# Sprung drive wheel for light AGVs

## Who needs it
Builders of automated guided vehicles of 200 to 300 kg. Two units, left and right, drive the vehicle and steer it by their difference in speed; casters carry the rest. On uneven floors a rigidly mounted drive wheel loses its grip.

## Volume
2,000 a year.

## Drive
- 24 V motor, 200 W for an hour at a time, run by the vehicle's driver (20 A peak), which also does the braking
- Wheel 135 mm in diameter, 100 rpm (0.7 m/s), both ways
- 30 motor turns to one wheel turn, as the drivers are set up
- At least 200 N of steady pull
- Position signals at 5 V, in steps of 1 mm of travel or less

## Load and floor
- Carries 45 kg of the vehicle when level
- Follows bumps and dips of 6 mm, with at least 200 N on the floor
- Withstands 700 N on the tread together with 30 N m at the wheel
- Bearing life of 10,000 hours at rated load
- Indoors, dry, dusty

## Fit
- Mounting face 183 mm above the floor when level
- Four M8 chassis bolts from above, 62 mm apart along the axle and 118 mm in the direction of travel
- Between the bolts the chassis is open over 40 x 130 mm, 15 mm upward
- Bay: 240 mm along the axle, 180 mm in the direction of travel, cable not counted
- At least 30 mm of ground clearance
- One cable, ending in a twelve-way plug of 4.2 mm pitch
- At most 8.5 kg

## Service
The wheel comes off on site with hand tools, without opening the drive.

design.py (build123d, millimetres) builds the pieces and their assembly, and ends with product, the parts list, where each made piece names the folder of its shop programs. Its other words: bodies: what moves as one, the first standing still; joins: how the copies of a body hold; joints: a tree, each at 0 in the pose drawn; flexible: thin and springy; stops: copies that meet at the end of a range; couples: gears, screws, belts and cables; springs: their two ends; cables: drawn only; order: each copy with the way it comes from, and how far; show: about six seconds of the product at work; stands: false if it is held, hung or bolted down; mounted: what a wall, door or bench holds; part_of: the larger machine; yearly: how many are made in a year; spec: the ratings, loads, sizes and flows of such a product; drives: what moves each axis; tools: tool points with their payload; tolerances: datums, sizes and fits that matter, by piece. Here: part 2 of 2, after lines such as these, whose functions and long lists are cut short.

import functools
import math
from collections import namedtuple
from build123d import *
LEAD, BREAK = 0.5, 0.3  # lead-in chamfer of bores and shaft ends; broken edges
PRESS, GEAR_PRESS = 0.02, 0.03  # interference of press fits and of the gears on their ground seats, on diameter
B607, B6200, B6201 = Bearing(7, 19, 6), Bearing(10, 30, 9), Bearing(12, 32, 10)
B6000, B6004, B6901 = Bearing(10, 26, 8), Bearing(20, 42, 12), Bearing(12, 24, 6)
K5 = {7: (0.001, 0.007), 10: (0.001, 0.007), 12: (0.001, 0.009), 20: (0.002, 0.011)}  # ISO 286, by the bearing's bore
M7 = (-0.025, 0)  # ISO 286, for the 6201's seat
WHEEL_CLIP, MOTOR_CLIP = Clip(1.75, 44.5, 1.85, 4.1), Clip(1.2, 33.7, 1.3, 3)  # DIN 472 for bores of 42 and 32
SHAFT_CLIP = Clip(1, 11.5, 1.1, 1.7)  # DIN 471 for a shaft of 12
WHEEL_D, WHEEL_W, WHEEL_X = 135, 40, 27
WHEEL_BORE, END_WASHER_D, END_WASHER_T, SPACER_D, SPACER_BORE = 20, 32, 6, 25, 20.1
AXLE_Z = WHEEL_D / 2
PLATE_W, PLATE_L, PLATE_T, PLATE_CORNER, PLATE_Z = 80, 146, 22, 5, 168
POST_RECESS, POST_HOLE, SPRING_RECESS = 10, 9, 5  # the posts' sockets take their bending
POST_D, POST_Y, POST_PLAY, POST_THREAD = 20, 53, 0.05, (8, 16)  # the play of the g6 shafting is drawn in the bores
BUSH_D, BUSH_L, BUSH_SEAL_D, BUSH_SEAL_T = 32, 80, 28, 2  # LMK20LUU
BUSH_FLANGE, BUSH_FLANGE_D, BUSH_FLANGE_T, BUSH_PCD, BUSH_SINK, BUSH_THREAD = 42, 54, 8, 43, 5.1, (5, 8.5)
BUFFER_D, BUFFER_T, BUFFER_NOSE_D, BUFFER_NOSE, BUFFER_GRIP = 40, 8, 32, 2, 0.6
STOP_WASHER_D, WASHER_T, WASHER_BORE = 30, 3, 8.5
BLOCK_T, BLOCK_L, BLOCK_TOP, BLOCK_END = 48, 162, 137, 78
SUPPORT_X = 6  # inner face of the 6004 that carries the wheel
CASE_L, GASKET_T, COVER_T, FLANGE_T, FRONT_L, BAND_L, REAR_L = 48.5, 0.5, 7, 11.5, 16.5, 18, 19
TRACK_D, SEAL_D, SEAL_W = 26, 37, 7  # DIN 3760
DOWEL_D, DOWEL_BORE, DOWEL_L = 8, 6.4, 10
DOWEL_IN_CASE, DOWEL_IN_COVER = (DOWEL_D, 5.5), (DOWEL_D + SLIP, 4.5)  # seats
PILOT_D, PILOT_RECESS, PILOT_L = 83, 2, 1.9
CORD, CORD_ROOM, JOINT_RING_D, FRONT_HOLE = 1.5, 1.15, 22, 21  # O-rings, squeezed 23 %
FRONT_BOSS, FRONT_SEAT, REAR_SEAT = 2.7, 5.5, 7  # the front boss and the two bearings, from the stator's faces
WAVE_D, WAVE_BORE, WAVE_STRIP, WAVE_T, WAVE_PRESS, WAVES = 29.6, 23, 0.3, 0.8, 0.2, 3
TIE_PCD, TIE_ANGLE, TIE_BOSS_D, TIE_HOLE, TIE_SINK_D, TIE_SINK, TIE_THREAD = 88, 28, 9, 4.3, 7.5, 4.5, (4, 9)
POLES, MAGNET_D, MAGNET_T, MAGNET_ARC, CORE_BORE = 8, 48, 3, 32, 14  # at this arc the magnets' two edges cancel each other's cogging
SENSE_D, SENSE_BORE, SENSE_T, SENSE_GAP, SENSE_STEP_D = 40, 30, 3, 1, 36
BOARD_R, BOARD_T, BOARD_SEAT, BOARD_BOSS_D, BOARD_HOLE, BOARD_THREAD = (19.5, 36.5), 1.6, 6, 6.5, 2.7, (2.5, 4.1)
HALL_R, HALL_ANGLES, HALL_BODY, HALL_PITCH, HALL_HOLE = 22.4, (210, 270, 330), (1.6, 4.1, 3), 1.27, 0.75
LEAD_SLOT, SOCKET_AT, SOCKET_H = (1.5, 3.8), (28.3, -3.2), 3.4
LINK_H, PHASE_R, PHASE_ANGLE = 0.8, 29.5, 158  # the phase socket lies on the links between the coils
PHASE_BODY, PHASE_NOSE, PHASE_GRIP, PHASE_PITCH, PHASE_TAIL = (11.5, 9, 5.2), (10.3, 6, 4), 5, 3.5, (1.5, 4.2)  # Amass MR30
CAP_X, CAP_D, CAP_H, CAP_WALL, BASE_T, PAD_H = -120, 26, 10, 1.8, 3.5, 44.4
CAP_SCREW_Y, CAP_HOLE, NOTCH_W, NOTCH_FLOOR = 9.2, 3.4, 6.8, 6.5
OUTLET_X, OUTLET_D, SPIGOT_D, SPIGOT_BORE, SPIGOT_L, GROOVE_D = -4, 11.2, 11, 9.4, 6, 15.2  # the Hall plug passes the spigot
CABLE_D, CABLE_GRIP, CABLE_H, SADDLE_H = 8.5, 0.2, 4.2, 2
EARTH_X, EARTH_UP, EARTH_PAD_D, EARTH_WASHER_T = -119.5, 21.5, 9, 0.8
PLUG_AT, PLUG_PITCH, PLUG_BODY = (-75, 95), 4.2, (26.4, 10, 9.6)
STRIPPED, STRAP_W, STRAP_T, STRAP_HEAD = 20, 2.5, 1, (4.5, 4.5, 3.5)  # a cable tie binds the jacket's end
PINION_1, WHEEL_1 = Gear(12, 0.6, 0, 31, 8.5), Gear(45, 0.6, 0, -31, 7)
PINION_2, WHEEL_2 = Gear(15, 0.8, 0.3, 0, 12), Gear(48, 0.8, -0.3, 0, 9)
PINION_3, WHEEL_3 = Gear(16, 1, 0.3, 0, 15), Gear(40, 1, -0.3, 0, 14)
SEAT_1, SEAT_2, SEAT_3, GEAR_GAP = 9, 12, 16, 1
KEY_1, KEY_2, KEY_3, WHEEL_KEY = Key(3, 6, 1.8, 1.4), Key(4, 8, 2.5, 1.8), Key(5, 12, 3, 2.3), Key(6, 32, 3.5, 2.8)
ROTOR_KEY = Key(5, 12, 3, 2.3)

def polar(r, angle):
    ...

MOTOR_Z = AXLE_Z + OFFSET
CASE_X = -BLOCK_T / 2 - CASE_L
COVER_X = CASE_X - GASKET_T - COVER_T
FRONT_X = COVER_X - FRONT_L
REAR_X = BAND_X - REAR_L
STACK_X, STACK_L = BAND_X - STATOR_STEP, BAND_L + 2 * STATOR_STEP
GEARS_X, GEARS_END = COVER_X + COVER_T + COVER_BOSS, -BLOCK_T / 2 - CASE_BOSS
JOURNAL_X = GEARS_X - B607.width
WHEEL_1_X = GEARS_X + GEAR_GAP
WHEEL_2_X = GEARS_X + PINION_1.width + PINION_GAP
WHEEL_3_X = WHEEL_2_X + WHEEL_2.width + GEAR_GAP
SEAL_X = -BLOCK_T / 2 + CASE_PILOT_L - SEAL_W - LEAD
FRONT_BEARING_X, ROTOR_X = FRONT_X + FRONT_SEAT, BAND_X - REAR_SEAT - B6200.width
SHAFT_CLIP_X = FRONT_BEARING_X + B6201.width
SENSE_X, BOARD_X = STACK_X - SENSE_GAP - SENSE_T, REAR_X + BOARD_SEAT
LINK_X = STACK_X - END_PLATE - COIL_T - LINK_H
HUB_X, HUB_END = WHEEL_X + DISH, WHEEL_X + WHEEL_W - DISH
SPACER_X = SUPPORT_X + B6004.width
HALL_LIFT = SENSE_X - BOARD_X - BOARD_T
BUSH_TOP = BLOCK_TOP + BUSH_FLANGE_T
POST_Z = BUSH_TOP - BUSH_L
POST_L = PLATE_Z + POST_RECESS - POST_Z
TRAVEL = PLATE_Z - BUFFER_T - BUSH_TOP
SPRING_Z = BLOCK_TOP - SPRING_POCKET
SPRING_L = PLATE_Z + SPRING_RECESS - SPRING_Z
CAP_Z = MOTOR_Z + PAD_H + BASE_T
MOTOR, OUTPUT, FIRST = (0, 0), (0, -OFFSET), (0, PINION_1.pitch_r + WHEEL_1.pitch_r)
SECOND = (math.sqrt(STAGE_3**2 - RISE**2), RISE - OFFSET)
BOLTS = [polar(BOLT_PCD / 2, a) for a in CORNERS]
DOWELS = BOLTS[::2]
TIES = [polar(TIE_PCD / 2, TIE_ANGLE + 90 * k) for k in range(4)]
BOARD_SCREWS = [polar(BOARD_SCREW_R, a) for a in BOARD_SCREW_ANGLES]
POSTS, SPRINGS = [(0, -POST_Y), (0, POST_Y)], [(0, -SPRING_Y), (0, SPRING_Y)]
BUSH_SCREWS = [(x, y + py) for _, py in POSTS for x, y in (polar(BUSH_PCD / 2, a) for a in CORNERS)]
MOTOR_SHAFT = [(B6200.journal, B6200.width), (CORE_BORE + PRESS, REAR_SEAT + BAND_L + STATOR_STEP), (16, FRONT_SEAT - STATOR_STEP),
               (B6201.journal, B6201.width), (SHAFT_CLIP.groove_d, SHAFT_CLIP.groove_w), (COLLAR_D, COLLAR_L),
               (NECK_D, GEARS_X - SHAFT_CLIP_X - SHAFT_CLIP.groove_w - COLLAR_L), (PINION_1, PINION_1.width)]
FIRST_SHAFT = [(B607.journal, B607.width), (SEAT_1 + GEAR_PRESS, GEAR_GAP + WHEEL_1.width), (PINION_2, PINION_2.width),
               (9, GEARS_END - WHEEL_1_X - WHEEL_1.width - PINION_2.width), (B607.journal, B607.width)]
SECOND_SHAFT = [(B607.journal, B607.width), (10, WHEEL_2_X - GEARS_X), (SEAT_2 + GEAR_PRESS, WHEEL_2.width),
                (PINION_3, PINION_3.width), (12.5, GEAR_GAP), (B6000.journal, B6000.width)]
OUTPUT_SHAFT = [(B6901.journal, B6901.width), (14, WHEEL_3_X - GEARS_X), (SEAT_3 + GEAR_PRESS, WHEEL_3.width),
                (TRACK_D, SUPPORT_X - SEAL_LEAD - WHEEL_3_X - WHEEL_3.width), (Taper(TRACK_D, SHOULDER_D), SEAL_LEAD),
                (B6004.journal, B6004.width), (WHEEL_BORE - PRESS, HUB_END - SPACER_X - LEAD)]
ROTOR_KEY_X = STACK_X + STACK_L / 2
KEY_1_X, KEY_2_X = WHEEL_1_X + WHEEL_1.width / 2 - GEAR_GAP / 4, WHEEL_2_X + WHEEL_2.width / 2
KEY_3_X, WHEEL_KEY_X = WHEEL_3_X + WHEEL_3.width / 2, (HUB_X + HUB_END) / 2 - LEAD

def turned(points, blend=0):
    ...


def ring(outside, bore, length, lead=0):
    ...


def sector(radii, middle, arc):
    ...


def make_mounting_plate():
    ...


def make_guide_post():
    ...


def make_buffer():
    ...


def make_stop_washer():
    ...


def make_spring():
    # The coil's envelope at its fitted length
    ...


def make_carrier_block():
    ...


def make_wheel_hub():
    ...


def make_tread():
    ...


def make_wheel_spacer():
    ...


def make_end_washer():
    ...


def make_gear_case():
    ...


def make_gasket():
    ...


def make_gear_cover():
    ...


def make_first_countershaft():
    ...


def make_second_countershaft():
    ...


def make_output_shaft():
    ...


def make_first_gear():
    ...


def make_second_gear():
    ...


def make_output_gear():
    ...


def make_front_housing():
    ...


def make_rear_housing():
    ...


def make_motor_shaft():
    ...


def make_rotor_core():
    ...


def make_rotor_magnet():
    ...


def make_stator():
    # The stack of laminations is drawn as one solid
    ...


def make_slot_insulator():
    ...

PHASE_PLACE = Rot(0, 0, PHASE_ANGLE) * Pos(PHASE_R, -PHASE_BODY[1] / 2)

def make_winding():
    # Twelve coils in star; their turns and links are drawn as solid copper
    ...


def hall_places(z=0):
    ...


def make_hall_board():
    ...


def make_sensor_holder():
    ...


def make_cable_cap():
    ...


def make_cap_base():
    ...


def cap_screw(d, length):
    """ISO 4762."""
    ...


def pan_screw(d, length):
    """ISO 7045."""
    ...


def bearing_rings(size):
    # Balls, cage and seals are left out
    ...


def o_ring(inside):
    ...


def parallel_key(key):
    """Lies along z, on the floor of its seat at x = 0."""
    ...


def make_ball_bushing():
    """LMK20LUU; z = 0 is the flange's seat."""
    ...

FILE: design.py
def circlip(clip, way):
    """As it lies in its groove: in a bore (way -1, DIN 472) or on a shaft (way 1, DIN 471)."""
    r = clip.groove_d / 2
    lug = r + way * 1.12 * clip.band
    with BuildPart() as piece:
        with BuildSketch():
            add(sector(sorted((r, r + way * clip.band)), 270, 320))
            with Locations(polar(lug, 62), polar(lug, 118)):
                Circle(0.78 * clip.band)
                Circle(0.38 * clip.band, mode=Mode.SUBTRACT)
        extrude(amount=clip.thick, dir=(0, 0, 1))
    return piece.part


def make_wave_washer():
    """Drawn a little higher than its gap, since it presses."""
    rise, angles = (WAVE_T + WAVE_PRESS - WAVE_STRIP) / 2, range(0, 360, 15)
    middle = [(*polar((WAVE_D + WAVE_BORE) / 4, a), WAVE_T / 2 + rise * math.cos(math.radians(WAVES * a))) for a in angles]
    with BuildPart() as washer:
        for k in range(2 * WAVES):
            for a in range(k * 180 // WAVES, (k + 1) * 180 // WAVES + 1, 15):
                with BuildSketch(Plane(middle[a % 360 // 15], x_dir=(*polar(1, a), 0), z_dir=(*polar(1, a + 90), 0))):
                    Rectangle((WAVE_D - WAVE_BORE) / 2, WAVE_STRIP)
            loft(ruled=True)
    return washer.part


def make_shaft_seal():
    """DIN 3760 A; its open side faces the gears."""
    r, b = SEAL_D / 2, TRACK_D / 2
    return turned([(r, 0), (r, SEAL_W - LEAD), (r - LEAD, SEAL_W), (b + 0.8, SEAL_W), (b, 2.2), (b, 1.6), (b + 0.8, 1), (b + 1.6, 1), (b + 2, SEAL_W - 1.5),
                   (r - 1.3, SEAL_W - 1.5), (r - 1.3, 0)])


def make_hall_sensor():
    """TO-92S; its body stands on z = 0 and its leads pass through the board."""
    with BuildPart() as sensor:
        Box(*HALL_BODY, align=(Align.CENTER, Align.CENTER, Align.MIN))
        with GridLocations(0, HALL_PITCH, 1, 3):
            Box(0.4, 0.45, HALL_LIFT + BOARD_T + 1, align=(Align.CENTER, Align.CENTER, Align.MAX))
    return sensor.part


def make_hall_socket():
    """Molex PicoBlade 53261-0571; its mouth faces y."""
    with BuildPart() as socket:
        with Locations((0, 0.5, SOCKET_H / 2)):
            Box(8, 4.2, SOCKET_H)
        with Locations((0, 0.8, 0.5)):
            Box(11.4, 2.8, 1)
        with Locations((0, 1.1, SOCKET_H / 2)):
            Box(6.8, 3, SOCKET_H - 1, mode=Mode.SUBTRACT)
    return socket.part


def make_hall_plug():
    """Molex PicoBlade 51021-0500."""
    with BuildPart() as plug:
        with Locations((0, 1.1, SOCKET_H / 2)):
            Box(6.8 + 2 * PRESS, 3, SOCKET_H - 1)
        with Locations((0, 3.2, SOCKET_H / 2)):
            Box(8, 1.2, SOCKET_H - 0.2)
    return plug.part


def phase_nose(grow=0):
    """The section of the phase plug's nose, keyed by the two chamfered corners of one end."""
    with BuildSketch(Plane.ZX) as nose:
        with Locations((-PHASE_BODY[2] / 2, 0)):
            Rectangle(PHASE_NOSE[2], PHASE_NOSE[0] + grow)
        chamfer(nose.vertices().group_by(Axis.Y)[-1], 1.2)
    return nose.sketch


def make_phase_socket():
    """Amass MR30-M; it hangs under z = 0, its mouth faces -y."""
    with BuildPart() as socket:
        Box(*PHASE_BODY, align=(Align.CENTER, Align.MIN, Align.MAX))
        extrude(phase_nose(), PHASE_NOSE[1], dir=(0, 1, 0), mode=Mode.SUBTRACT)
        with Locations((0, PHASE_BODY[1], -PHASE_BODY[2] / 2)):
            with GridLocations(PHASE_PITCH, 0, 3, 1):
                Box(*PHASE_TAIL, PHASE_TAIL[0], align=(Align.CENTER, Align.MIN, Align.CENTER))
    return socket.part


def make_phase_plug():
    """Amass MR30-FB; each of its three cups takes two cores."""
    with BuildPart() as plug:
        Box(PHASE_BODY[0], PHASE_GRIP, PHASE_BODY[2], align=(Align.CENTER, Align.MAX, Align.MAX))
        extrude(phase_nose(2 * PRESS), PHASE_NOSE[1], dir=(0, 1, 0))
        with Locations((0, -PHASE_GRIP, -PHASE_BODY[2] / 2)):
            with GridLocations(PHASE_PITCH, 0, 3, 1):
                Box(2.4, 4, PHASE_NOSE[2], mode=Mode.SUBTRACT)
    return plug.part


def make_cable_tie():
    """Drawn tight round a cable along y."""
    with BuildPart() as tie:
        with Locations(Plane.XZ):
            add(ring(CABLE_D + 2 * STRAP_T, CABLE_D, STRAP_W))
        with Locations((0, -STRAP_W / 2, CABLE_D / 2)):
            Box(*STRAP_HEAD, align=(Align.CENTER, Align.CENTER, Align.MIN))
    return tie.part


PLUG_WAYS = [((i - 2.5) * PLUG_PITCH, PLUG_BODY[2] / 2 + (j - 0.5) * PLUG_PITCH) for i in range(6) for j in range(2)]


def make_motor_plug():
    """Molex Mini-Fit, 2 x 6; the leads enter at y = 0."""
    width, length, height = PLUG_BODY
    with BuildPart() as plug:
        Box(width, length, height, align=(Align.CENTER, Align.MIN, Align.MIN))
        with Locations(*[(x, length, z) for x, z in PLUG_WAYS]):
            Box(3.6, 9.6, 3.6, align=(Align.CENTER, Align.MIN, Align.CENTER))
            with Locations((0, 9.6, 0)):
                Box(2, 10, 2, mode=Mode.SUBTRACT)
        with Locations(*[(x, 0, z) for x, z in PLUG_WAYS]):
            Box(3.2, 6, 3.2, mode=Mode.SUBTRACT)
        with BuildSketch(Plane.YZ):
            with Locations((0, height)):
                Polygon((6, 0), (8.5, 0), (8.5, 1.6), (15, 1.6), (15, 0.6), (17, 1.6), (17, 3), (1, 3.4), (1, 2), (6, 1.8), align=None)
        extrude(amount=2, both=True)
    return plug.part


# Places

def along(x, centre=MOTOR, angle=0):
    """On a shaft's axis at x: the piece's z points toward the wheel."""
    return Plane.YZ.location * Location((centre[0], centre[1] + MOTOR_Z, x), angle)


def meshed(gear, centre, angle, mate, mate_centre, ahead=0):
    """The angle of a mate whose face lies `ahead` of the gear's, so that their teeth mesh."""
    line = math.degrees(math.atan2(mate_centre[1] - centre[1], mate_centre[0] - centre[0]))
    return line + 180 + (180 - (angle + gear.twist * ahead - line) * gear.teeth) / mate.teeth


def key_place(x, centre, angle, key, seat):
    return along(x, centre, angle) * Pos(seat / 2 - key.in_shaft, 0, 0)


OUTPUT_ANGLE = 90
SECOND_ANGLE = meshed(WHEEL_3, OUTPUT, OUTPUT_ANGLE, PINION_3, SECOND)
FIRST_ANGLE = meshed(WHEEL_2, SECOND, SECOND_ANGLE, PINION_2, FIRST)
ROTOR_ANGLE = meshed(WHEEL_1, FIRST, FIRST_ANGLE, PINION_1, MOTOR, GEARS_X - WHEEL_1_X)
MAGNET_ANGLES = [ROTOR_ANGLE + 360 * k / POLES for k in range(POLES)]
FLIP = Rot(180, 0, 0)
SPRING_WASHER_T = 1.6
BOLT_SEAT_X = COVER_X - FLANGE_T - SPRING_WASHER_T
JACKET_TIP = (PLUG_AT[0], PLUG_AT[1] - STRIPPED, CABLE_D / 2 + STRAP_T)

if __name__ == "__main__":
    post, buffer, stop_washer, spring = make_guide_post(), make_buffer(), make_stop_washer(), make_spring()
    bushing, wiper = make_ball_bushing(), ring(BUSH_SEAL_D + 2 * PRESS, POST_D + POST_PLAY, BUSH_SEAL_T)
    wheel_clip, magnet, sensor = circlip(WHEEL_CLIP, -1), make_rotor_magnet(), make_hall_sensor()
    dowel, spring_washer = ring(DOWEL_D + PRESS, DOWEL_BORE, DOWEL_L, 0.2), ring(9.9, 6.1, SPRING_WASHER_T)
    post_screw, stop_screw, bushing_screw, long_screw = cap_screw(8, 25), cap_screw(8, 16), cap_screw(5, 10), cap_screw(6, 80)
    tie_screw, board_screw, outlet_screw = cap_screw(4, 40), pan_screw(2.5, 5), pan_screw(3, 14)
    r607, r6000, r6004, r6200, r6201, r6901 = map(bearing_rings, (B607, B6000, B6004, B6200, B6201, B6901))
    countershaft_bearings = [along(JOURNAL_X, FIRST), along(GEARS_END, FIRST), along(JOURNAL_X, SECOND)]
    board_face = along(BOARD_X + BOARD_T)
    earth_pad = Pos(EARTH_X, -PAD_H, MOTOR_Z + EARTH_UP) * Rot(90, 0, 0)

    assembly = Compound(children=[
        Pos(0, 0, PLATE_Z) * make_mounting_plate(),  # Mounting plate-1
        *[Pos(x, y, POST_Z) * post for x, y in POSTS],  # Guide post
        *[Pos(x, y, PLATE_Z + PLATE_T) * post_screw for x, y in POSTS],  # Post screw
        *[Pos(x, y, PLATE_Z - BUFFER_T) * buffer for x, y in POSTS],  # Buffer
        *[Pos(x, y, POST_Z - WASHER_T) * stop_washer for x, y in POSTS],  # Stop washer
        *[Pos(x, y, POST_Z - WASHER_T) * FLIP * stop_screw for x, y in POSTS],  # Stop screw
        *[Pos(x, y, SPRING_Z) * spring for x, y in SPRINGS],  # Spring
        Pos(0, 0, AXLE_Z) * make_carrier_block(),  # Carrier block-1
        *[Pos(x, y, BLOCK_TOP) * bushing for x, y in POSTS],  # Ball bushing
        *[Pos(x, y, z) * wiper for x, y in POSTS for z in (POST_Z, BUSH_TOP - BUSH_SEAL_T)],  # Bushing wiper
        *[Pos(x, y, BUSH_TOP - BUSH_SINK) * bushing_screw for x, y in BUSH_SCREWS],  # Bushing screw
        *[along(x, OUTPUT) * wheel_clip for x in (SUPPORT_X - WHEEL_CLIP.thick, SPACER_X)],  # Circlip
        along(SUPPORT_X, OUTPUT) * r6004[0],  # Wheel bearing inner-1
        along(SUPPORT_X, OUTPUT) * r6004[1],  # Wheel bearing outer-1
        along(WHEEL_X, OUTPUT, OUTPUT_ANGLE) * make_wheel_hub(),  # Wheel hub-1
        along(WHEEL_X, OUTPUT, OUTPUT_ANGLE) * make_tread(),  # Tread-1
        along(SPACER_X, OUTPUT) * make_wheel_spacer(),  # Wheel spacer-1
        key_place(WHEEL_KEY_X, OUTPUT, OUTPUT_ANGLE, WHEEL_KEY, WHEEL_BORE) * parallel_key(WHEEL_KEY),  # Wheel key-1
        along(HUB_END, OUTPUT) * make_end_washer(),  # End washer-1
        along(HUB_END + END_WASHER_T, OUTPUT) * cap_screw(8, 25),  # Wheel screw-1
        along(CASE_X) * make_gear_case(),  # Gear case-1
        along(CASE_X - GASKET_T) * make_gasket(),  # Gasket-1
        along(COVER_X) * make_gear_cover(),  # Gear cover-1
        *[along(CASE_X + DOWEL_IN_CASE[1] - DOWEL_L, centre) * dowel for centre in DOWELS],  # Dowel
        along(SEAL_X, OUTPUT) * make_shaft_seal(),  # Shaft seal-1
        along(GEARS_END, SECOND) * r6000[0],  # Pinion bearing inner-1
        along(GEARS_END, SECOND) * r6000[1],  # Pinion bearing outer-1
        along(JOURNAL_X, OUTPUT) * r6901[0],  # Tail bearing inner-1
        along(JOURNAL_X, OUTPUT) * r6901[1],  # Tail bearing outer-1
        *[place * r607[0] for place in countershaft_bearings],  # Countershaft bearing inner
        *[place * r607[1] for place in countershaft_bearings],  # Countershaft bearing outer
        along(JOURNAL_X, OUTPUT, OUTPUT_ANGLE) * make_output_shaft(),  # Output shaft-1
        along(WHEEL_3_X, OUTPUT, OUTPUT_ANGLE) * make_output_gear(),  # Output gear-1
        key_place(KEY_3_X, OUTPUT, OUTPUT_ANGLE, KEY_3, SEAT_3) * parallel_key(KEY_3),  # Output key-1
        along(JOURNAL_X, SECOND, SECOND_ANGLE) * make_second_countershaft(),  # Second countershaft-1
        along(WHEEL_2_X, SECOND, SECOND_ANGLE) * make_second_gear(),  # Second gear-1
        key_place(KEY_2_X, SECOND, SECOND_ANGLE, KEY_2, SEAT_2) * parallel_key(KEY_2),  # Second key-1
        along(JOURNAL_X, FIRST, FIRST_ANGLE) * make_first_countershaft(),  # First countershaft-1
        along(WHEEL_1_X, FIRST, FIRST_ANGLE) * make_first_gear(),  # First gear-1
        key_place(KEY_1_X, FIRST, FIRST_ANGLE, KEY_1, SEAT_1) * parallel_key(KEY_1),  # First key-1
        along(FRONT_X) * make_front_housing(),  # Front housing-1
        along(COVER_X + PILOT_RECESS - CORD_ROOM / 2) * o_ring(JOINT_RING_D),  # Joint ring-1
        *[along(BOLT_SEAT_X, centre) * spring_washer for centre in BOLTS],  # Spring washer
        *[along(BOLT_SEAT_X, centre) * FLIP * long_screw for centre in BOLTS],  # Gearmotor screw
        along(STACK_X) * make_stator(),  # Stator-1
        along(STACK_X) * make_slot_insulator(),  # Slot insulator-1
        along(STACK_X) * make_winding(),  # Winding-1
        along(LINK_X) * PHASE_PLACE * make_phase_socket(),  # Phase socket-1
        along(LINK_X) * PHASE_PLACE * make_phase_plug(),  # Phase plug-1
        along(REAR_X) * make_rear_housing(),  # Rear housing-1
        *[along(REAR_X + TIE_SINK, centre) * FLIP * tie_screw for centre in TIES],  # Tie screw
        along(ROTOR_X, MOTOR, ROTOR_ANGLE) * make_motor_shaft(),  # Motor shaft-1
        key_place(ROTOR_KEY_X, MOTOR, ROTOR_ANGLE, ROTOR_KEY, CORE_BORE) * parallel_key(ROTOR_KEY),  # Rotor key-1
        along(SENSE_X, MOTOR, ROTOR_ANGLE) * make_rotor_core(),  # Rotor core-1
        *[along(STACK_X, MOTOR, angle) * magnet for angle in MAGNET_ANGLES],  # Rotor magnet
        along(SENSE_X) * ring(SENSE_D, SENSE_BORE, SENSE_T),  # Sensing magnet-1
        along(FRONT_BEARING_X) * r6201[0],  # Front bearing inner-1
        along(FRONT_BEARING_X) * r6201[1],  # Front bearing outer-1
        along(FRONT_BEARING_X - MOTOR_CLIP.thick) * circlip(MOTOR_CLIP, -1),  # Bearing circlip-1
        along(SHAFT_CLIP_X) * circlip(SHAFT_CLIP, 1),  # Shaft circlip-1
        along(ROTOR_X) * r6200[0],  # Rear bearing inner-1
        along(ROTOR_X) * r6200[1],  # Rear bearing outer-1
        along(ROTOR_X - WAVE_T) * make_wave_washer(),  # Wave washer-1
        along(BOARD_X) * make_hall_board(),  # Hall board-1
        board_face * make_sensor_holder(),  # Sensor holder-1
        *[board_face * place * sensor for place in hall_places(HALL_LIFT)],  # Hall sensor
        board_face * Pos(SOCKET_AT) * make_hall_socket(),  # Hall socket-1
        board_face * Pos(SOCKET_AT) * make_hall_plug(),  # Hall plug-1
        *[board_face * Pos(centre) * board_screw for centre in BOARD_SCREWS],  # Board screw
        Pos(CAP_X + OUTLET_X, 0, MOTOR_Z + PAD_H + CORD_ROOM / 2) * o_ring(SPIGOT_D),  # Outlet ring-1
        Pos(CAP_X, 0, CAP_Z - BASE_T) * make_cap_base(),  # Cap base-1
        Pos(CAP_X, 0, CAP_Z) * make_cable_cap(),  # Cable cap-1
        *[Pos(CAP_X, y, CAP_Z + NOTCH_FLOOR) * outlet_screw for y in (-CAP_SCREW_Y, CAP_SCREW_Y)],  # Outlet screw
        earth_pad * ring(8, 4.3, EARTH_WASHER_T),  # Earth washer-1
        earth_pad * Pos(0, 0, EARTH_WASHER_T) * pan_screw(4, 6),  # Earth screw-1
        Pos(PLUG_AT) * make_motor_plug(),  # Motor plug-1
        Pos(JACKET_TIP) * Pos(0, -STRAP_W, 0) * make_cable_tie(),  # Cable tie-1
    ])


def copies(name, count):
    return [f"{name}-{k + 1}" for k in range(count)]


def made(material, finish, *names):
    return {n: {"folder": n.lower().replace(" ", "_"), "material": material, "finish": finish} for n in names}


def bearing(name, size):
    return {f"{name} {part}": {"bought": f"BEARING {size}"} for part in ("inner", "outer")}


def both_rings(name, k=1):
    return [f"{name} inner-{k}", f"{name} outer-{k}"]


def limits(at, drawn, nominal, band):
    """A round face's ISO band, measured from the size to which it is cut."""
    return {"at": at, "d": drawn, "size": [round(nominal + limit - drawn, 3) for limit in band]}


def journals(steps, *bearings):
    return {"features": [limits([0, 0, sum(run for _, run in steps[:k]) + length / 2], d, b.bore, K5[b.bore])
                         for k, (d, length) in enumerate(steps) for b in bearings if d == b.journal]}


def put(what, way=None, travel=None, **more):
    step = {"put": [what] if isinstance(what, str) else what, **more}
    return {**step, "from": way, "travel": travel} if way else step


def toward(start, end):
    return [0, *((b - a) / math.dist(start, end) for a, b in zip(start, end))]


def gear_set(name, spindle, angle, *bearings):
    """A shaft with its key, gear and bearings, which are pressed on by their inner rings."""
    return {"group": f"{name.lower()} gear set", "steps": [put(f"{spindle}-1"), put(f"{name} key-1", [0, *polar(1, angle)], 8), put(f"{name} gear-1", MOTOR_SIDE, 50), *bearings]}


def hinge(name, moves, centre):
    return {"name": name, "type": "hinge", "on": "carrier", "moves": moves, "at": [GEARS_END, centre[0], centre[1] + MOTOR_Z], "axis": [1, 0, 0]}


def lead(d, finish, *points):
    return {"d": d, "finish": finish, "through": [list(p) if isinstance(p[0], str) else ["carrier", *p] for p in points]}


WHEEL_SIDE, MOTOR_SIDE, ABOVE, BELOW, AHEAD, BEHIND = [1, 0, 0], [-1, 0, 0], [0, 0, 1], [0, 0, -1], [0, 1, 0], [0, -1, 0]
ORANGE, BLACK = "#f7941d paint", "#161616 paint"
STATOR = "frameless brushless motor stator, 90 frame, 12 slots, wound, 24 V 200 W 9.6 A 3000 rpm"
BUSHING = "flanged linear ball bushing LMK20LUU"

# The cable's way, as (point, direction): out of the cap, through its sleeve, and in a free loop under the motor to the plug
CABLE_Z, JACKET_X = CAP_Z + CABLE_H, CAP_X + 5
POWER_CORE_D, SENSOR_CORE_D, SENSOR_LEAD_D = 1.8, 0.9, 3
JACKET_START = ([JACKET_X, 0, CABLE_Z], WHEEL_SIDE)
# The heat-shrink sleeve has two thicker bands
SLEEVE_DS = (9.7, 9.1, 9.8, 9.3)
SLEEVE = [([-93, 0, CABLE_Z], WHEEL_SIDE), ([-88, 0, CABLE_Z], WHEEL_SIDE), ([-81, -0.5, CABLE_Z + 0.3], [1, -0.1, 0.05]),
          ([-76, -1.2, CABLE_Z + 0.6], [1, -0.15, 0.07]), ([-46, -12, 141.5], [0.8, -0.58, 0.14])]
# Under the plate it lies beside the bushing's flange, a little lower and further out than a loose loop, so that a full bump can't pinch it
LOOP = [([-26.5, -47, 145.5], [0.22, -0.97, 0.08]), ([-24.5, -76, 147.3], [0.1, -1, 0.03]), ([-24, -99, 144.5], [-0.35, -0.8, -0.48]),
        ([-55, -107, 119], [-0.83, 0.08, -0.55]), ([-99, -92, 92], [-0.8, 0.4, -0.45]), ([-130, -55, 61], [-0.35, 0.7, -0.62]),
        ([-132, -18, 28], [0.35, 0.68, -0.64]), ([-103, -2, 12], [0.87, 0.4, -0.3]), ([PLUG_AT[0], 42, 5], AHEAD)]
JACKET_END = ("frame", list(JACKET_TIP), AHEAD)
PHASE_COLOURS, SENSOR_COLOURS = ("#1f4fb0", "#7a3fa0", "#808080"), ("#2e8b3a", "#e6c619", "#e07818", "#c0281e", "#161616")
CORES = [(POWER_CORE_D, c) for c in PHASE_COLOURS for _ in range(2)] + [(SENSOR_CORE_D, c) for c in SENSOR_COLOURS]
# The cores leave the jacket in the cap and bend down through the spigot: two rows of three, and behind them the five thin ones in one sleeve
CORE_PITCH, BEND_R = POWER_CORE_D + 0.1, 5.5
ROW_X = CAP_X + OUTLET_X + 1.7
BEND_X, BEND_Z, SENSOR_X = ROW_X + BEND_R, CAP_Z + CABLE_H / 2 - BEND_R, ROW_X - CORE_PITCH - (CORE_PITCH + SENSOR_LEAD_D) / 2


def outlet_way(x, y):
    """From the spigot's foot into the jacket."""
    top = BEND_Z + BEND_X - x
    return [([x, y, MOTOR_Z + PAD_H - SPIGOT_L + 1], ABOVE), ([x, y, BEND_Z], ABOVE), ([BEND_X, y, top], WHEEL_SIDE), ([JACKET_X, y, top], WHEEL_SIDE)]


def phase_way(cup, row):
    """From a cup of the phase plug (-1, 0, 1) round to the outlet; the bow lets the rear housing stand 30 mm off while the plug is mated."""
    start = along(LINK_X) * PHASE_PLACE * Pos(cup * PHASE_PITCH, 2 - PHASE_GRIP, (0.5 - row) * CORE_PITCH - PHASE_BODY[2] / 2)
    x = ROW_X - row * CORE_PITCH
    return [(list(start.position), [0, *polar(1, PHASE_ANGLE - 90)]), ([x, -11, MOTOR_Z + 29.5 + 2.2 * cup], [0, 1, 0.15]), *outlet_way(x, -cup * CORE_PITCH)]


SENSOR_WAY = [([BOARD_X + BOARD_T + SOCKET_H / 2, SOCKET_AT[0], MOTOR_Z + SOCKET_AT[1] + 3.8], ABOVE), ([SENSOR_X, 14, MOTOR_Z + 22], [0, -0.85, 0.53]),
              *outlet_way(SENSOR_X, 0)]


def core_way(x, z):
    """From the jacket's end to one way of the plug."""
    return [("frame", [PLUG_AT[0] + x / 4, PLUG_AT[1] - STRIPPED, z], AHEAD), ("frame", [PLUG_AT[0] + x, PLUG_AT[1] + 3, z], AHEAD)]


product = {
    "name": "Sprung single-wheel AGV drive module",
    "yearly": 2000,
    "pieces": {
        **made("aluminium 6061-T6", "aluminium", "Mounting plate", "Carrier block", "Wheel hub"),
        **made("hardened shaft steel", "blackened steel", "Guide post"),
        **made("TPU", "#d5d3a8 plastic", "Buffer"),
        **made("TPU", "#e3cd0a plastic", "Tread"),
        **made("free-cutting steel 11SMnPb30", "zinc steel", "Stop washer", "End washer", "Wheel spacer"),
        **made("free-cutting steel 11SMnPb30", "steel", "Rotor core"),
        **made("spring steel", "blackened steel", "Spring"),
        **made("aluminium A380", ORANGE, "Gear case", "Front housing", "Rear housing"),
        **made("aluminium A380", BLACK, "Gear cover"),
        **made("card", "black", "Gasket"),  # oil-proof gasket paper
        **made("case-hardening steel 16MnCr5", "steel", "Motor shaft", "First countershaft", "Second countershaft", "First gear", "Second gear", "Output gear"),
        **made("alloy steel 42CrMo4", "blackened steel", "Output shaft"),
        **made("PA6-GF30", "black plastic", "Cable cap", "Cap base", "Sensor holder"),
        **made("FR4", "green", "Hall board"),
        "Ball bushing": {"bought": BUSHING, "material": "bearing steel 100Cr6", "finish": "steel", "grams": 256},
        "Bushing wiper": {"bought": BUSHING, "material": "rubber NBR", "finish": "black rubber", "grams": 2},
        "Stator": {"bought": STATOR, "material": "electrical steel M400-50A", "finish": "#6a9fa3 paint", "grams": 548},
        "Slot insulator": {"bought": STATOR, "material": "PA6-GF30", "finish": "white plastic", "grams": 5},
        "Winding": {"bought": STATOR, "material": "copper", "finish": "copper", "grams": 110},
        "Rotor magnet": {"bought": "arc magnet NdFeB N38SH, R24 x R21 x 22, 32 degrees, magnetised in parallel", "material": "NdFeB", "finish": "nickel", "grams": 6.2},
        "Sensing magnet": {"bought": "ring magnet 40 x 30 x 3, bonded NdFeB, 8 poles", "material": "NdFeB", "finish": "dark grey", "grams": 10},
        "Hall sensor": {"bought": "Hall latch SS41F, TO-92S, 5 V", "finish": "black plastic", "grams": 0.1},
        "Hall socket": {"bought": "socket Molex PicoBlade 53261-0571, 5 ways", "material": "PA6", "finish": "white plastic", "grams": 0.2},
        "Hall plug": {"bought": "plug Molex PicoBlade 51021-0500, 5 ways, keyed", "material": "PA6", "finish": "white plastic", "grams": 0.1},
        "Phase socket": {"bought": "socket Amass MR30-M, 3 ways, 15 A, 30 A peak", "material": "PA6", "finish": "yellow plastic", "grams": 1},
        "Phase plug": {"bought": "plug Amass MR30-FB, 3 ways, keyed, 15 A, 30 A peak", "material": "PA6", "finish": "yellow plastic", "grams": 1},
        "Cable tie": {"bought": "cable tie 2.5 x 100", "material": "PA6", "finish": "black plastic", "flexible": True, "grams": 0.2},
        "Motor plug": {"bought": "plug Molex Mini-Fit Plus, 12 ways, keyed, 13 A a contact", "material": "PA6", "finish": "#e8e2cc plastic", "grams": 7},
        **bearing("Wheel bearing", 6004), **bearing("Tail bearing", 6901), **bearing("Pinion bearing", 6000),
        **bearing("Countershaft bearing", 607), **bearing("Front bearing", 6201), **bearing("Rear bearing", 6200),  # the 6201 has C3 clearance, since both its rings are pressed
        **{name: {"bought": f"circlip {size}", "material": "spring steel", "finish": "blackened steel", "flexible": True}
           for name, size in (("Circlip", "DIN 472 42x1.75"), ("Bearing circlip", "DIN 472 32x1.2"), ("Shaft circlip", "DIN 471 12x1"))},
        "Shaft seal": {"bought": "shaft seal DIN 3760 A 26x37x7", "material": "rubber NBR", "finish": "black rubber", "grams": 4},
        "Wave washer": {"bought": "bearing preload wave washer 29.6 x 23 x 0.3, three waves, 2.5 free, 58 N at 0.8", "material": "spring steel", "finish": "blackened steel",
                        "flexible": True},
        "Dowel": {"bought": "hollow dowel 8 x 6.4 x 10, hardened", "material": "steel C45", "finish": "steel"},
        "Spring washer": {"bought": "spring washer DIN 7980 M6", "material": "spring steel", "finish": "blackened steel"},
        **{name: {"bought": f"parallel key DIN 6885 A {k.size}x{k.size}x{k.length}", "material": "steel C45", "finish": "steel"}
           for name, k in (("First key", KEY_1), ("Second key", KEY_2), ("Output key", KEY_3), ("Wheel key", WHEEL_KEY), ("Rotor key", ROTOR_KEY))},
        "Joint ring": {"bought": "ORING 22x1.5", "material": "rubber NBR"},
        "Outlet ring": {"bought": "ORING 11x1.5", "material": "rubber NBR"},
        **{name: {"bought": f"ISO4762 {size}", "finish": "blackened steel"} for name, size in (
            ("Post screw", "M8x25"), ("Stop screw", "M8x16"), ("Bushing screw", "M5x10"), ("Gearmotor screw", "M6x80"), ("Wheel screw", "M8x25"), ("Tie screw", "M4x40"))},

        "Board screw": {"bought": "ISO7045 M2.5x5"},
        "Outlet screw": {"bought": "ISO7045 M3x14", "finish": "blackened steel"},
        "Earth washer": {"bought": "serrated lock washer DIN 6798 A 4.3", "material": "spring steel", "finish": "zinc steel"},
        "Earth screw": {"bought": "ISO7045 M4x6", "finish": "nickel"},
    },
    "bodies": {
        "frame": ["Mounting plate-1"],
        "carrier": ["Carrier block-1", *copies("Spring", 2), *copies("Ball bushing", 2), *copies("Bushing wiper", 4), *copies("Bushing screw", 8),
                    *copies("Circlip", 2), "Wheel bearing outer-1", "Gear case-1", "Gasket-1", "Gear cover-1", *copies("Dowel", 2), "Shaft seal-1", "Pinion bearing outer-1",
                    "Tail bearing outer-1", *copies("Countershaft bearing outer", 3), "Front housing-1", "Joint ring-1", *copies("Spring washer", 4),
                    *copies("Gearmotor screw", 4), "Stator-1", "Slot insulator-1", "Winding-1", "Rear housing-1", *copies("Tie screw", 4),
                    "Front bearing outer-1", "Bearing circlip-1", "Rear bearing outer-1", "Wave washer-1", "Hall board-1", "Sensor holder-1", *copies("Hall sensor", 3),
                    "Hall socket-1", "Hall plug-1", *copies("Board screw", 3), "Outlet ring-1", "Cap base-1", "Cable cap-1", *copies("Outlet screw", 2),
                    "Phase socket-1", "Phase plug-1", "Earth washer-1", "Earth screw-1"],
        "wheel": ["Output shaft-1", "Output gear-1", "Output key-1", "Wheel bearing inner-1", "Tail bearing inner-1",
                  "Wheel spacer-1", "Wheel key-1", "Wheel hub-1", "Tread-1", "End washer-1", "Wheel screw-1"],
        "second shaft": ["Second countershaft-1", "Second gear-1", "Second key-1", "Countershaft bearing inner-3", "Pinion bearing inner-1"],
        "first shaft": ["First countershaft-1", "First gear-1", "First key-1", "Countershaft bearing inner-1", "Countershaft bearing inner-2"],
        "rotor": ["Motor shaft-1", "Rotor key-1", "Rotor core-1", *copies("Rotor magnet", POLES), "Sensing magnet-1", "Front bearing inner-1",
                  "Shaft circlip-1", "Rear bearing inner-1"],
    },
    "joins": [
        *[[f"Buffer-{k}", f"Guide post-{k}", "press"] for k in (1, 2)],
        # The wipers come fitted in the bushings
        *[[wiper, f"Ball bushing-{k // 2 + 1}", "press"] for k, wiper in enumerate(copies("Bushing wiper", 4))],
        ["Tread-1", "Wheel hub-1", "overmould"],
        *[[clip, "Carrier block-1", "snap"] for clip in copies("Circlip", 2)],
        # The outer rings of the gear shafts' bearings slide in their seats
        *[[part, "Gear case-1", "press"] for part in ("Shaft seal-1", *copies("Dowel", 2))],
        ["Front bearing outer-1", "Front housing-1", "press"],
        ["Bearing circlip-1", "Front housing-1", "snap"],
        ["Shaft circlip-1", "Motor shaft-1", "snap"],
        *[[part, "Output shaft-1", "press"] for part in ("Output gear-1", "Tail bearing inner-1", "Wheel bearing inner-1")],
        *[[part, "Second countershaft-1", "press"] for part in ("Second gear-1", "Countershaft bearing inner-3", "Pinion bearing inner-1")],
        *[[part, "First countershaft-1", "press"] for part in ("First gear-1", "Countershaft bearing inner-1", "Countershaft bearing inner-2")],
        *[[part, "Motor shaft-1", "press"] for part in ("Rotor core-1", "Front bearing inner-1", "Rear bearing inner-1")],
        *[[part, "Rotor core-1", "glue"] for part in (*copies("Rotor magnet", POLES), "Sensing magnet-1")],
        ["Sensor holder-1", "Hall board-1", "glue"],
        *[[part, "Hall board-1", "solder"] for part in (*copies("Hall sensor", 3), "Hall socket-1")],
        ["Phase socket-1", "Winding-1", "solder"],
        *[[f"{kind} plug-1", f"{kind} socket-1", "press"] for kind in ("Hall", "Phase")],  # the plugs' friction locks
        ["Cable cap-1", "Cap base-1", "glue"],  # silicone sealant round the rim and the jacket; the screws hold the cap
        # Medium threadlocker, which lets go under a key
        ["Wheel screw-1", "Output shaft-1", "glue"],
        *[[f"{screw}-{k}", f"Guide post-{k}", "glue"] for screw in ("Post screw", "Stop screw") for k in (1, 2)],
        *[[screw, "Carrier block-1", "glue"] for screw in copies("Bushing screw", 8)],
        *[[screw, "Front housing-1", "glue"] for screw in copies("Tie screw", 4)],
        *[[screw, "Rear housing-1", "glue"] for screw in (*copies("Board screw", 3), *copies("Outlet screw", 2))],
    ],
    "joints": [
        {"name": "suspension", "type": "slide", "on": "frame", "moves": "carrier", "at": [0, POST_Y, BLOCK_TOP], "axis": [0, 0, 1], "range": [0, TRAVEL]},
        hinge("wheel", "wheel", OUTPUT),
        hinge("second shaft", "second shaft", SECOND),
        hinge("first shaft", "first shaft", FIRST),
        hinge("rotor", "rotor", MOTOR),
    ],
    "stops": [
        {"joint": "suspension", "at": 0, "between": ["Ball bushing-1", "Stop washer-1"]},
        {"joint": "suspension", "at": TRAVEL, "between": ["Ball bushing-1", "Buffer-1"]},
    ],
    "couples": [
        {"follows": "second shaft", "drive": "wheel", "ratio": -WHEEL_3.teeth / PINION_3.teeth, "between": ["Second countershaft-1", "Output gear-1"]},
        {"follows": "first shaft", "drive": "second shaft", "ratio": -WHEEL_2.teeth / PINION_2.teeth, "between": ["First countershaft-1", "Second gear-1"]},
        {"follows": "rotor", "drive": "first shaft", "ratio": -WHEEL_1.teeth / PINION_1.teeth, "between": ["Motor shaft-1", "First gear-1"]},
    ],
    "springs": [{"copy": f"Spring-{k + 1}", "from": ["carrier", [x, y, SPRING_Z]], "to": ["frame", [x, y, SPRING_Z + SPRING_L]]} for k, (x, y) in enumerate(SPRINGS)],
    # 0.64 N m x 30 x 0.78 = 15 N m at 100 rpm; twice that at the driver's 20 A peak
    "drives": [{"joint": "wheel", "by": ["Stator-1", "Rotor core-1"], "rated": 15, "peak": 30, "speed": 600, "brake": False}],
    # No tool: the share of the vehicle that rests on the plate and, through the springs, on the wheel at ride height
    "tools": [{"on": "Mounting plate-1", "at": [0, 0, PLATE_Z + PLATE_T], "payload_kg": 45}],
    # The driver, its 20 A fuse and the contactor that the stop buttons open belong to the vehicle.
    # Power rail: driver's bridge, 24 V, 9.6 A rated, 20 A peak; motor plug (two 13 A contacts a phase), two 0.75 mm2 cores a phase,
    # which run unbroken to one cup of the phase plug (15 A, 30 A peak); its socket is soldered to the winding's terminals U, V and W.
    # Sensor rail: driver's 5 V, 25 mA; motor plug, two cores of AWG 28, Hall plug, Hall board, three Hall latches.
    # Signals: Hall A, B, C by three AWG 28 cores of the same cable to the driver's inputs. The earth screw takes the vehicle's bonding strap.
    "cables": [
        *[lead(POWER_CORE_D, f"{colour} plastic", *phase_way(cup, row)) for cup, colour in enumerate(PHASE_COLOURS, -1) for row in (0, 1)],
        lead(SENSOR_LEAD_D, "grey plastic", *SENSOR_WAY),
        lead(CABLE_D, "#222222 rubber", JACKET_START, SLEEVE[0]),
        *[lead(d, "#2c2c2c rubber", start, end) for d, start, end in zip(SLEEVE_DS, SLEEVE, SLEEVE[1:])],
        lead(CABLE_D, "#222222 rubber", SLEEVE[-1], *LOOP, JACKET_END),
        *[lead(d, f"{colour} plastic", *core_way(*way)) for (d, colour), way in zip(CORES, PLUG_WAYS)],
    ],
    "order": [
        put("Carrier block-1"),
        put("Circlip-1", WHEEL_SIDE, 20),
        *[put([f"Ball bushing-{k}", f"Bushing wiper-{2 * k - 1}", f"Bushing wiper-{2 * k}"], ABOVE, BUSH_L) for k in (1, 2)],
        put(copies("Bushing screw", 8), ABOVE, 20),
        gear_set("Output", "Output shaft", OUTPUT_ANGLE, put(both_rings("Tail bearing"), MOTOR_SIDE, 12)),
        gear_set("Second", "Second countershaft", SECOND_ANGLE,
                 put(both_rings("Countershaft bearing", 3), MOTOR_SIDE, 12), put(both_rings("Pinion bearing"), WHEEL_SIDE, 12)),
        gear_set("First", "First countershaft", FIRST_ANGLE,
                 put(both_rings("Countershaft bearing", 1), MOTOR_SIDE, 12), put(both_rings("Countershaft bearing", 2), WHEEL_SIDE, 12)),
        # The three sets are pushed into mesh on a nest, and one gripper lowers them into the case together
        {"group": "gear train", "steps": [
            put("@output gear set"),
            put("@second gear set", toward(OUTPUT, SECOND), 30),
            put("@first gear set", toward(SECOND, FIRST), 30)]},
        {"group": "gearbox", "steps": [
            put("Gear case-1"),
            put(copies("Dowel", 2), MOTOR_SIDE, 12),
            put("@gear train", MOTOR_SIDE, 145),
            put("Shaft seal-1", WHEEL_SIDE, 90)]},  # greased; its lip clears the keyseat and climbs the shaft's cone in full view
        put("@gearbox", MOTOR_SIDE, 95),
        # The case is still open, mouth up: an anvil backs the shaft's tail while a sleeve presses the bearing on from below by its inner ring
        put(both_rings("Wheel bearing"), WHEEL_SIDE, 65),
        put("Circlip-2", WHEEL_SIDE, 50),
        put("Gasket-1", MOTOR_SIDE, 12),  # after the gears are greased for life
        put("Gear cover-1", MOTOR_SIDE, 15),
        {"group": "rotor", "steps": [
            put("Motor shaft-1"),
            put("Rotor key-1", [0, *polar(1, ROTOR_ANGLE)], 8),
            put("Rotor core-1", MOTOR_SIDE, 45),
            # One fixture, clocked by the key, places the magnets and sets the sensing magnet's poles in line with them
            *[put(f"Rotor magnet-{k}", [0, *polar(1, angle)], 10) for k, angle in enumerate(MAGNET_ANGLES, 1)],
            put("Sensing magnet-1", MOTOR_SIDE, 20),
            put(both_rings("Rear bearing"), MOTOR_SIDE, 15)]},
        {"group": "hall board", "steps": [
            put("Hall board-1"),
            put("Hall socket-1", WHEEL_SIDE, 6),
            put("Sensor holder-1", WHEEL_SIDE, 6),
            put(copies("Hall sensor", 3), WHEEL_SIDE, 15)]},
        {"group": "cap base", "steps": [put("Cap base-1"), put("Outlet ring-1", BELOW, 8)]},
        {"group": "rear end", "steps": [
            put("Rear housing-1"),
            put("@hall board", WHEEL_SIDE, 20),
            put(copies("Board screw", 3), WHEEL_SIDE, 20),
            # The cable is threaded in through the spigot, Hall plug first; then the phase plug is soldered to its six thick cores
            put("@cap base", ABOVE, 10),
            put("Hall plug-1", path=[[0, 0, 4], [20, 0, 0]]),
            put("Wave washer-1", WHEEL_SIDE, 20)]},
        {"group": "stator", "steps": [put(["Stator-1", "Slot insulator-1", "Winding-1"]), put("Phase socket-1", MOTOR_SIDE, 10)]},
        {"group": "motor", "steps": [
            put("Front housing-1"),
            put(both_rings("Front bearing"), MOTOR_SIDE, 20),
            put("Bearing circlip-1", MOTOR_SIDE, 10),
            put("@rotor", MOTOR_SIDE, 45),
            put("Shaft circlip-1", WHEEL_SIDE, 25),
            put("@stator", MOTOR_SIDE, 50),
            put("Phase plug-1", [0, *polar(1, PHASE_ANGLE - 90)], 10),  # on its cores, with the rear end held 30 mm off
            put("@rear end", MOTOR_SIDE, 25),
            put(copies("Tie screw", 4), MOTOR_SIDE, 50),
            put("Cable cap-1", ABOVE, 10),  # over the jacket, which lies in the base's saddles
            put(copies("Outlet screw", 2), ABOVE, 25),
            put("Earth washer-1", BEHIND, 5),
            put("Earth screw-1", BEHIND, 12),
            put("Joint ring-1", WHEEL_SIDE, 25)]},
        # The helical pinion winds into mesh
        put("@motor", MOTOR_SIDE, 25, lead=360 / PINION_1.twist, at=[COVER_X, 0, MOTOR_Z]),
        put(copies("Spring washer", 4), MOTOR_SIDE, 45),
        put(copies("Gearmotor screw", 4), MOTOR_SIDE, 125),
        put("Wheel spacer-1", WHEEL_SIDE, 50),
        put("Wheel key-1", ABOVE, 8),
        {"group": "wheel", "steps": [put("Wheel hub-1"), put("Tread-1", in_place="poured")]},  # moulded round the hub in its tool
        put("@wheel", WHEEL_SIDE, 40),
        put("End washer-1", WHEEL_SIDE, 15),
        put("Wheel screw-1", WHEEL_SIDE, 30),
        put(copies("Spring", 2), ABOVE, 35),
        {"group": "top", "steps": [
            put("Mounting plate-1"),
            put(copies("Guide post", 2), BELOW, 2 * POST_RECESS),
            put(copies("Post screw", 2), ABOVE, 40),  # only snug, so that the posts can still shift in their sockets
            put(copies("Buffer", 2), BELOW, POST_L)]},
        put("@top", ABOVE, 90),
        put(copies("Stop washer", 2), BELOW, 30),
        put(copies("Stop screw", 2), BELOW, 45),  # they catch their threads before the springs bear, and draw them to their preload
        # The slide is stroked and held on its buffers, so that the bushings space the posts; then the post screws are tightened to 25 N m
        put("Motor plug-1", AHEAD, 20),  # it comes crimped on the cable's outer end
        put("Cable tie-1", in_place="tied"),
    ],
    "show": [
        {"move": {"suspension": 7}, "seconds": 0.8},
        {"move": {"wheel": 270}, "seconds": 1.2, "steady": True},
        {"move": {"wheel": 450, "suspension": TRAVEL}, "seconds": 0.8, "steady": True},
        {"move": {"wheel": 720, "suspension": 1}, "seconds": 1.2, "steady": True},
        {"move": {"wheel": 900, "suspension": 7}, "seconds": 0.8, "steady": True},
        {"move": {"wheel": 720, "suspension": 0}, "seconds": 1.2},
    ],
    "tolerances": {
        "Motor shaft": journals(MOTOR_SHAFT, B6200, B6201),
        "First countershaft": journals(FIRST_SHAFT, B607),
        "Second countershaft": journals(SECOND_SHAFT, B607, B6000),
        "Output shaft": journals(OUTPUT_SHAFT, B6901, B6004),
        "Front housing": {"features": [limits([0, 0, FRONT_SEAT + B6201.width / 2], B6201.tight_seat, B6201.outside, M7)]},
    },
    "stands": False,
    "mounted": ["Mounting plate-1"],
    "part_of": "automated guided vehicle",
    "spec": {
        "size": [212, BLOCK_L, 198],
        "grams": 6800,
        "volts": 24,
        "watts": 230,
        "loads": [{"joint": "wheel", "newton_metres": 30}, {"on": "Tread-1", "newtons": 700, "way": ABOVE, "at": [WHEEL_X + WHEEL_W / 2, 0, 0]}],
    },
}
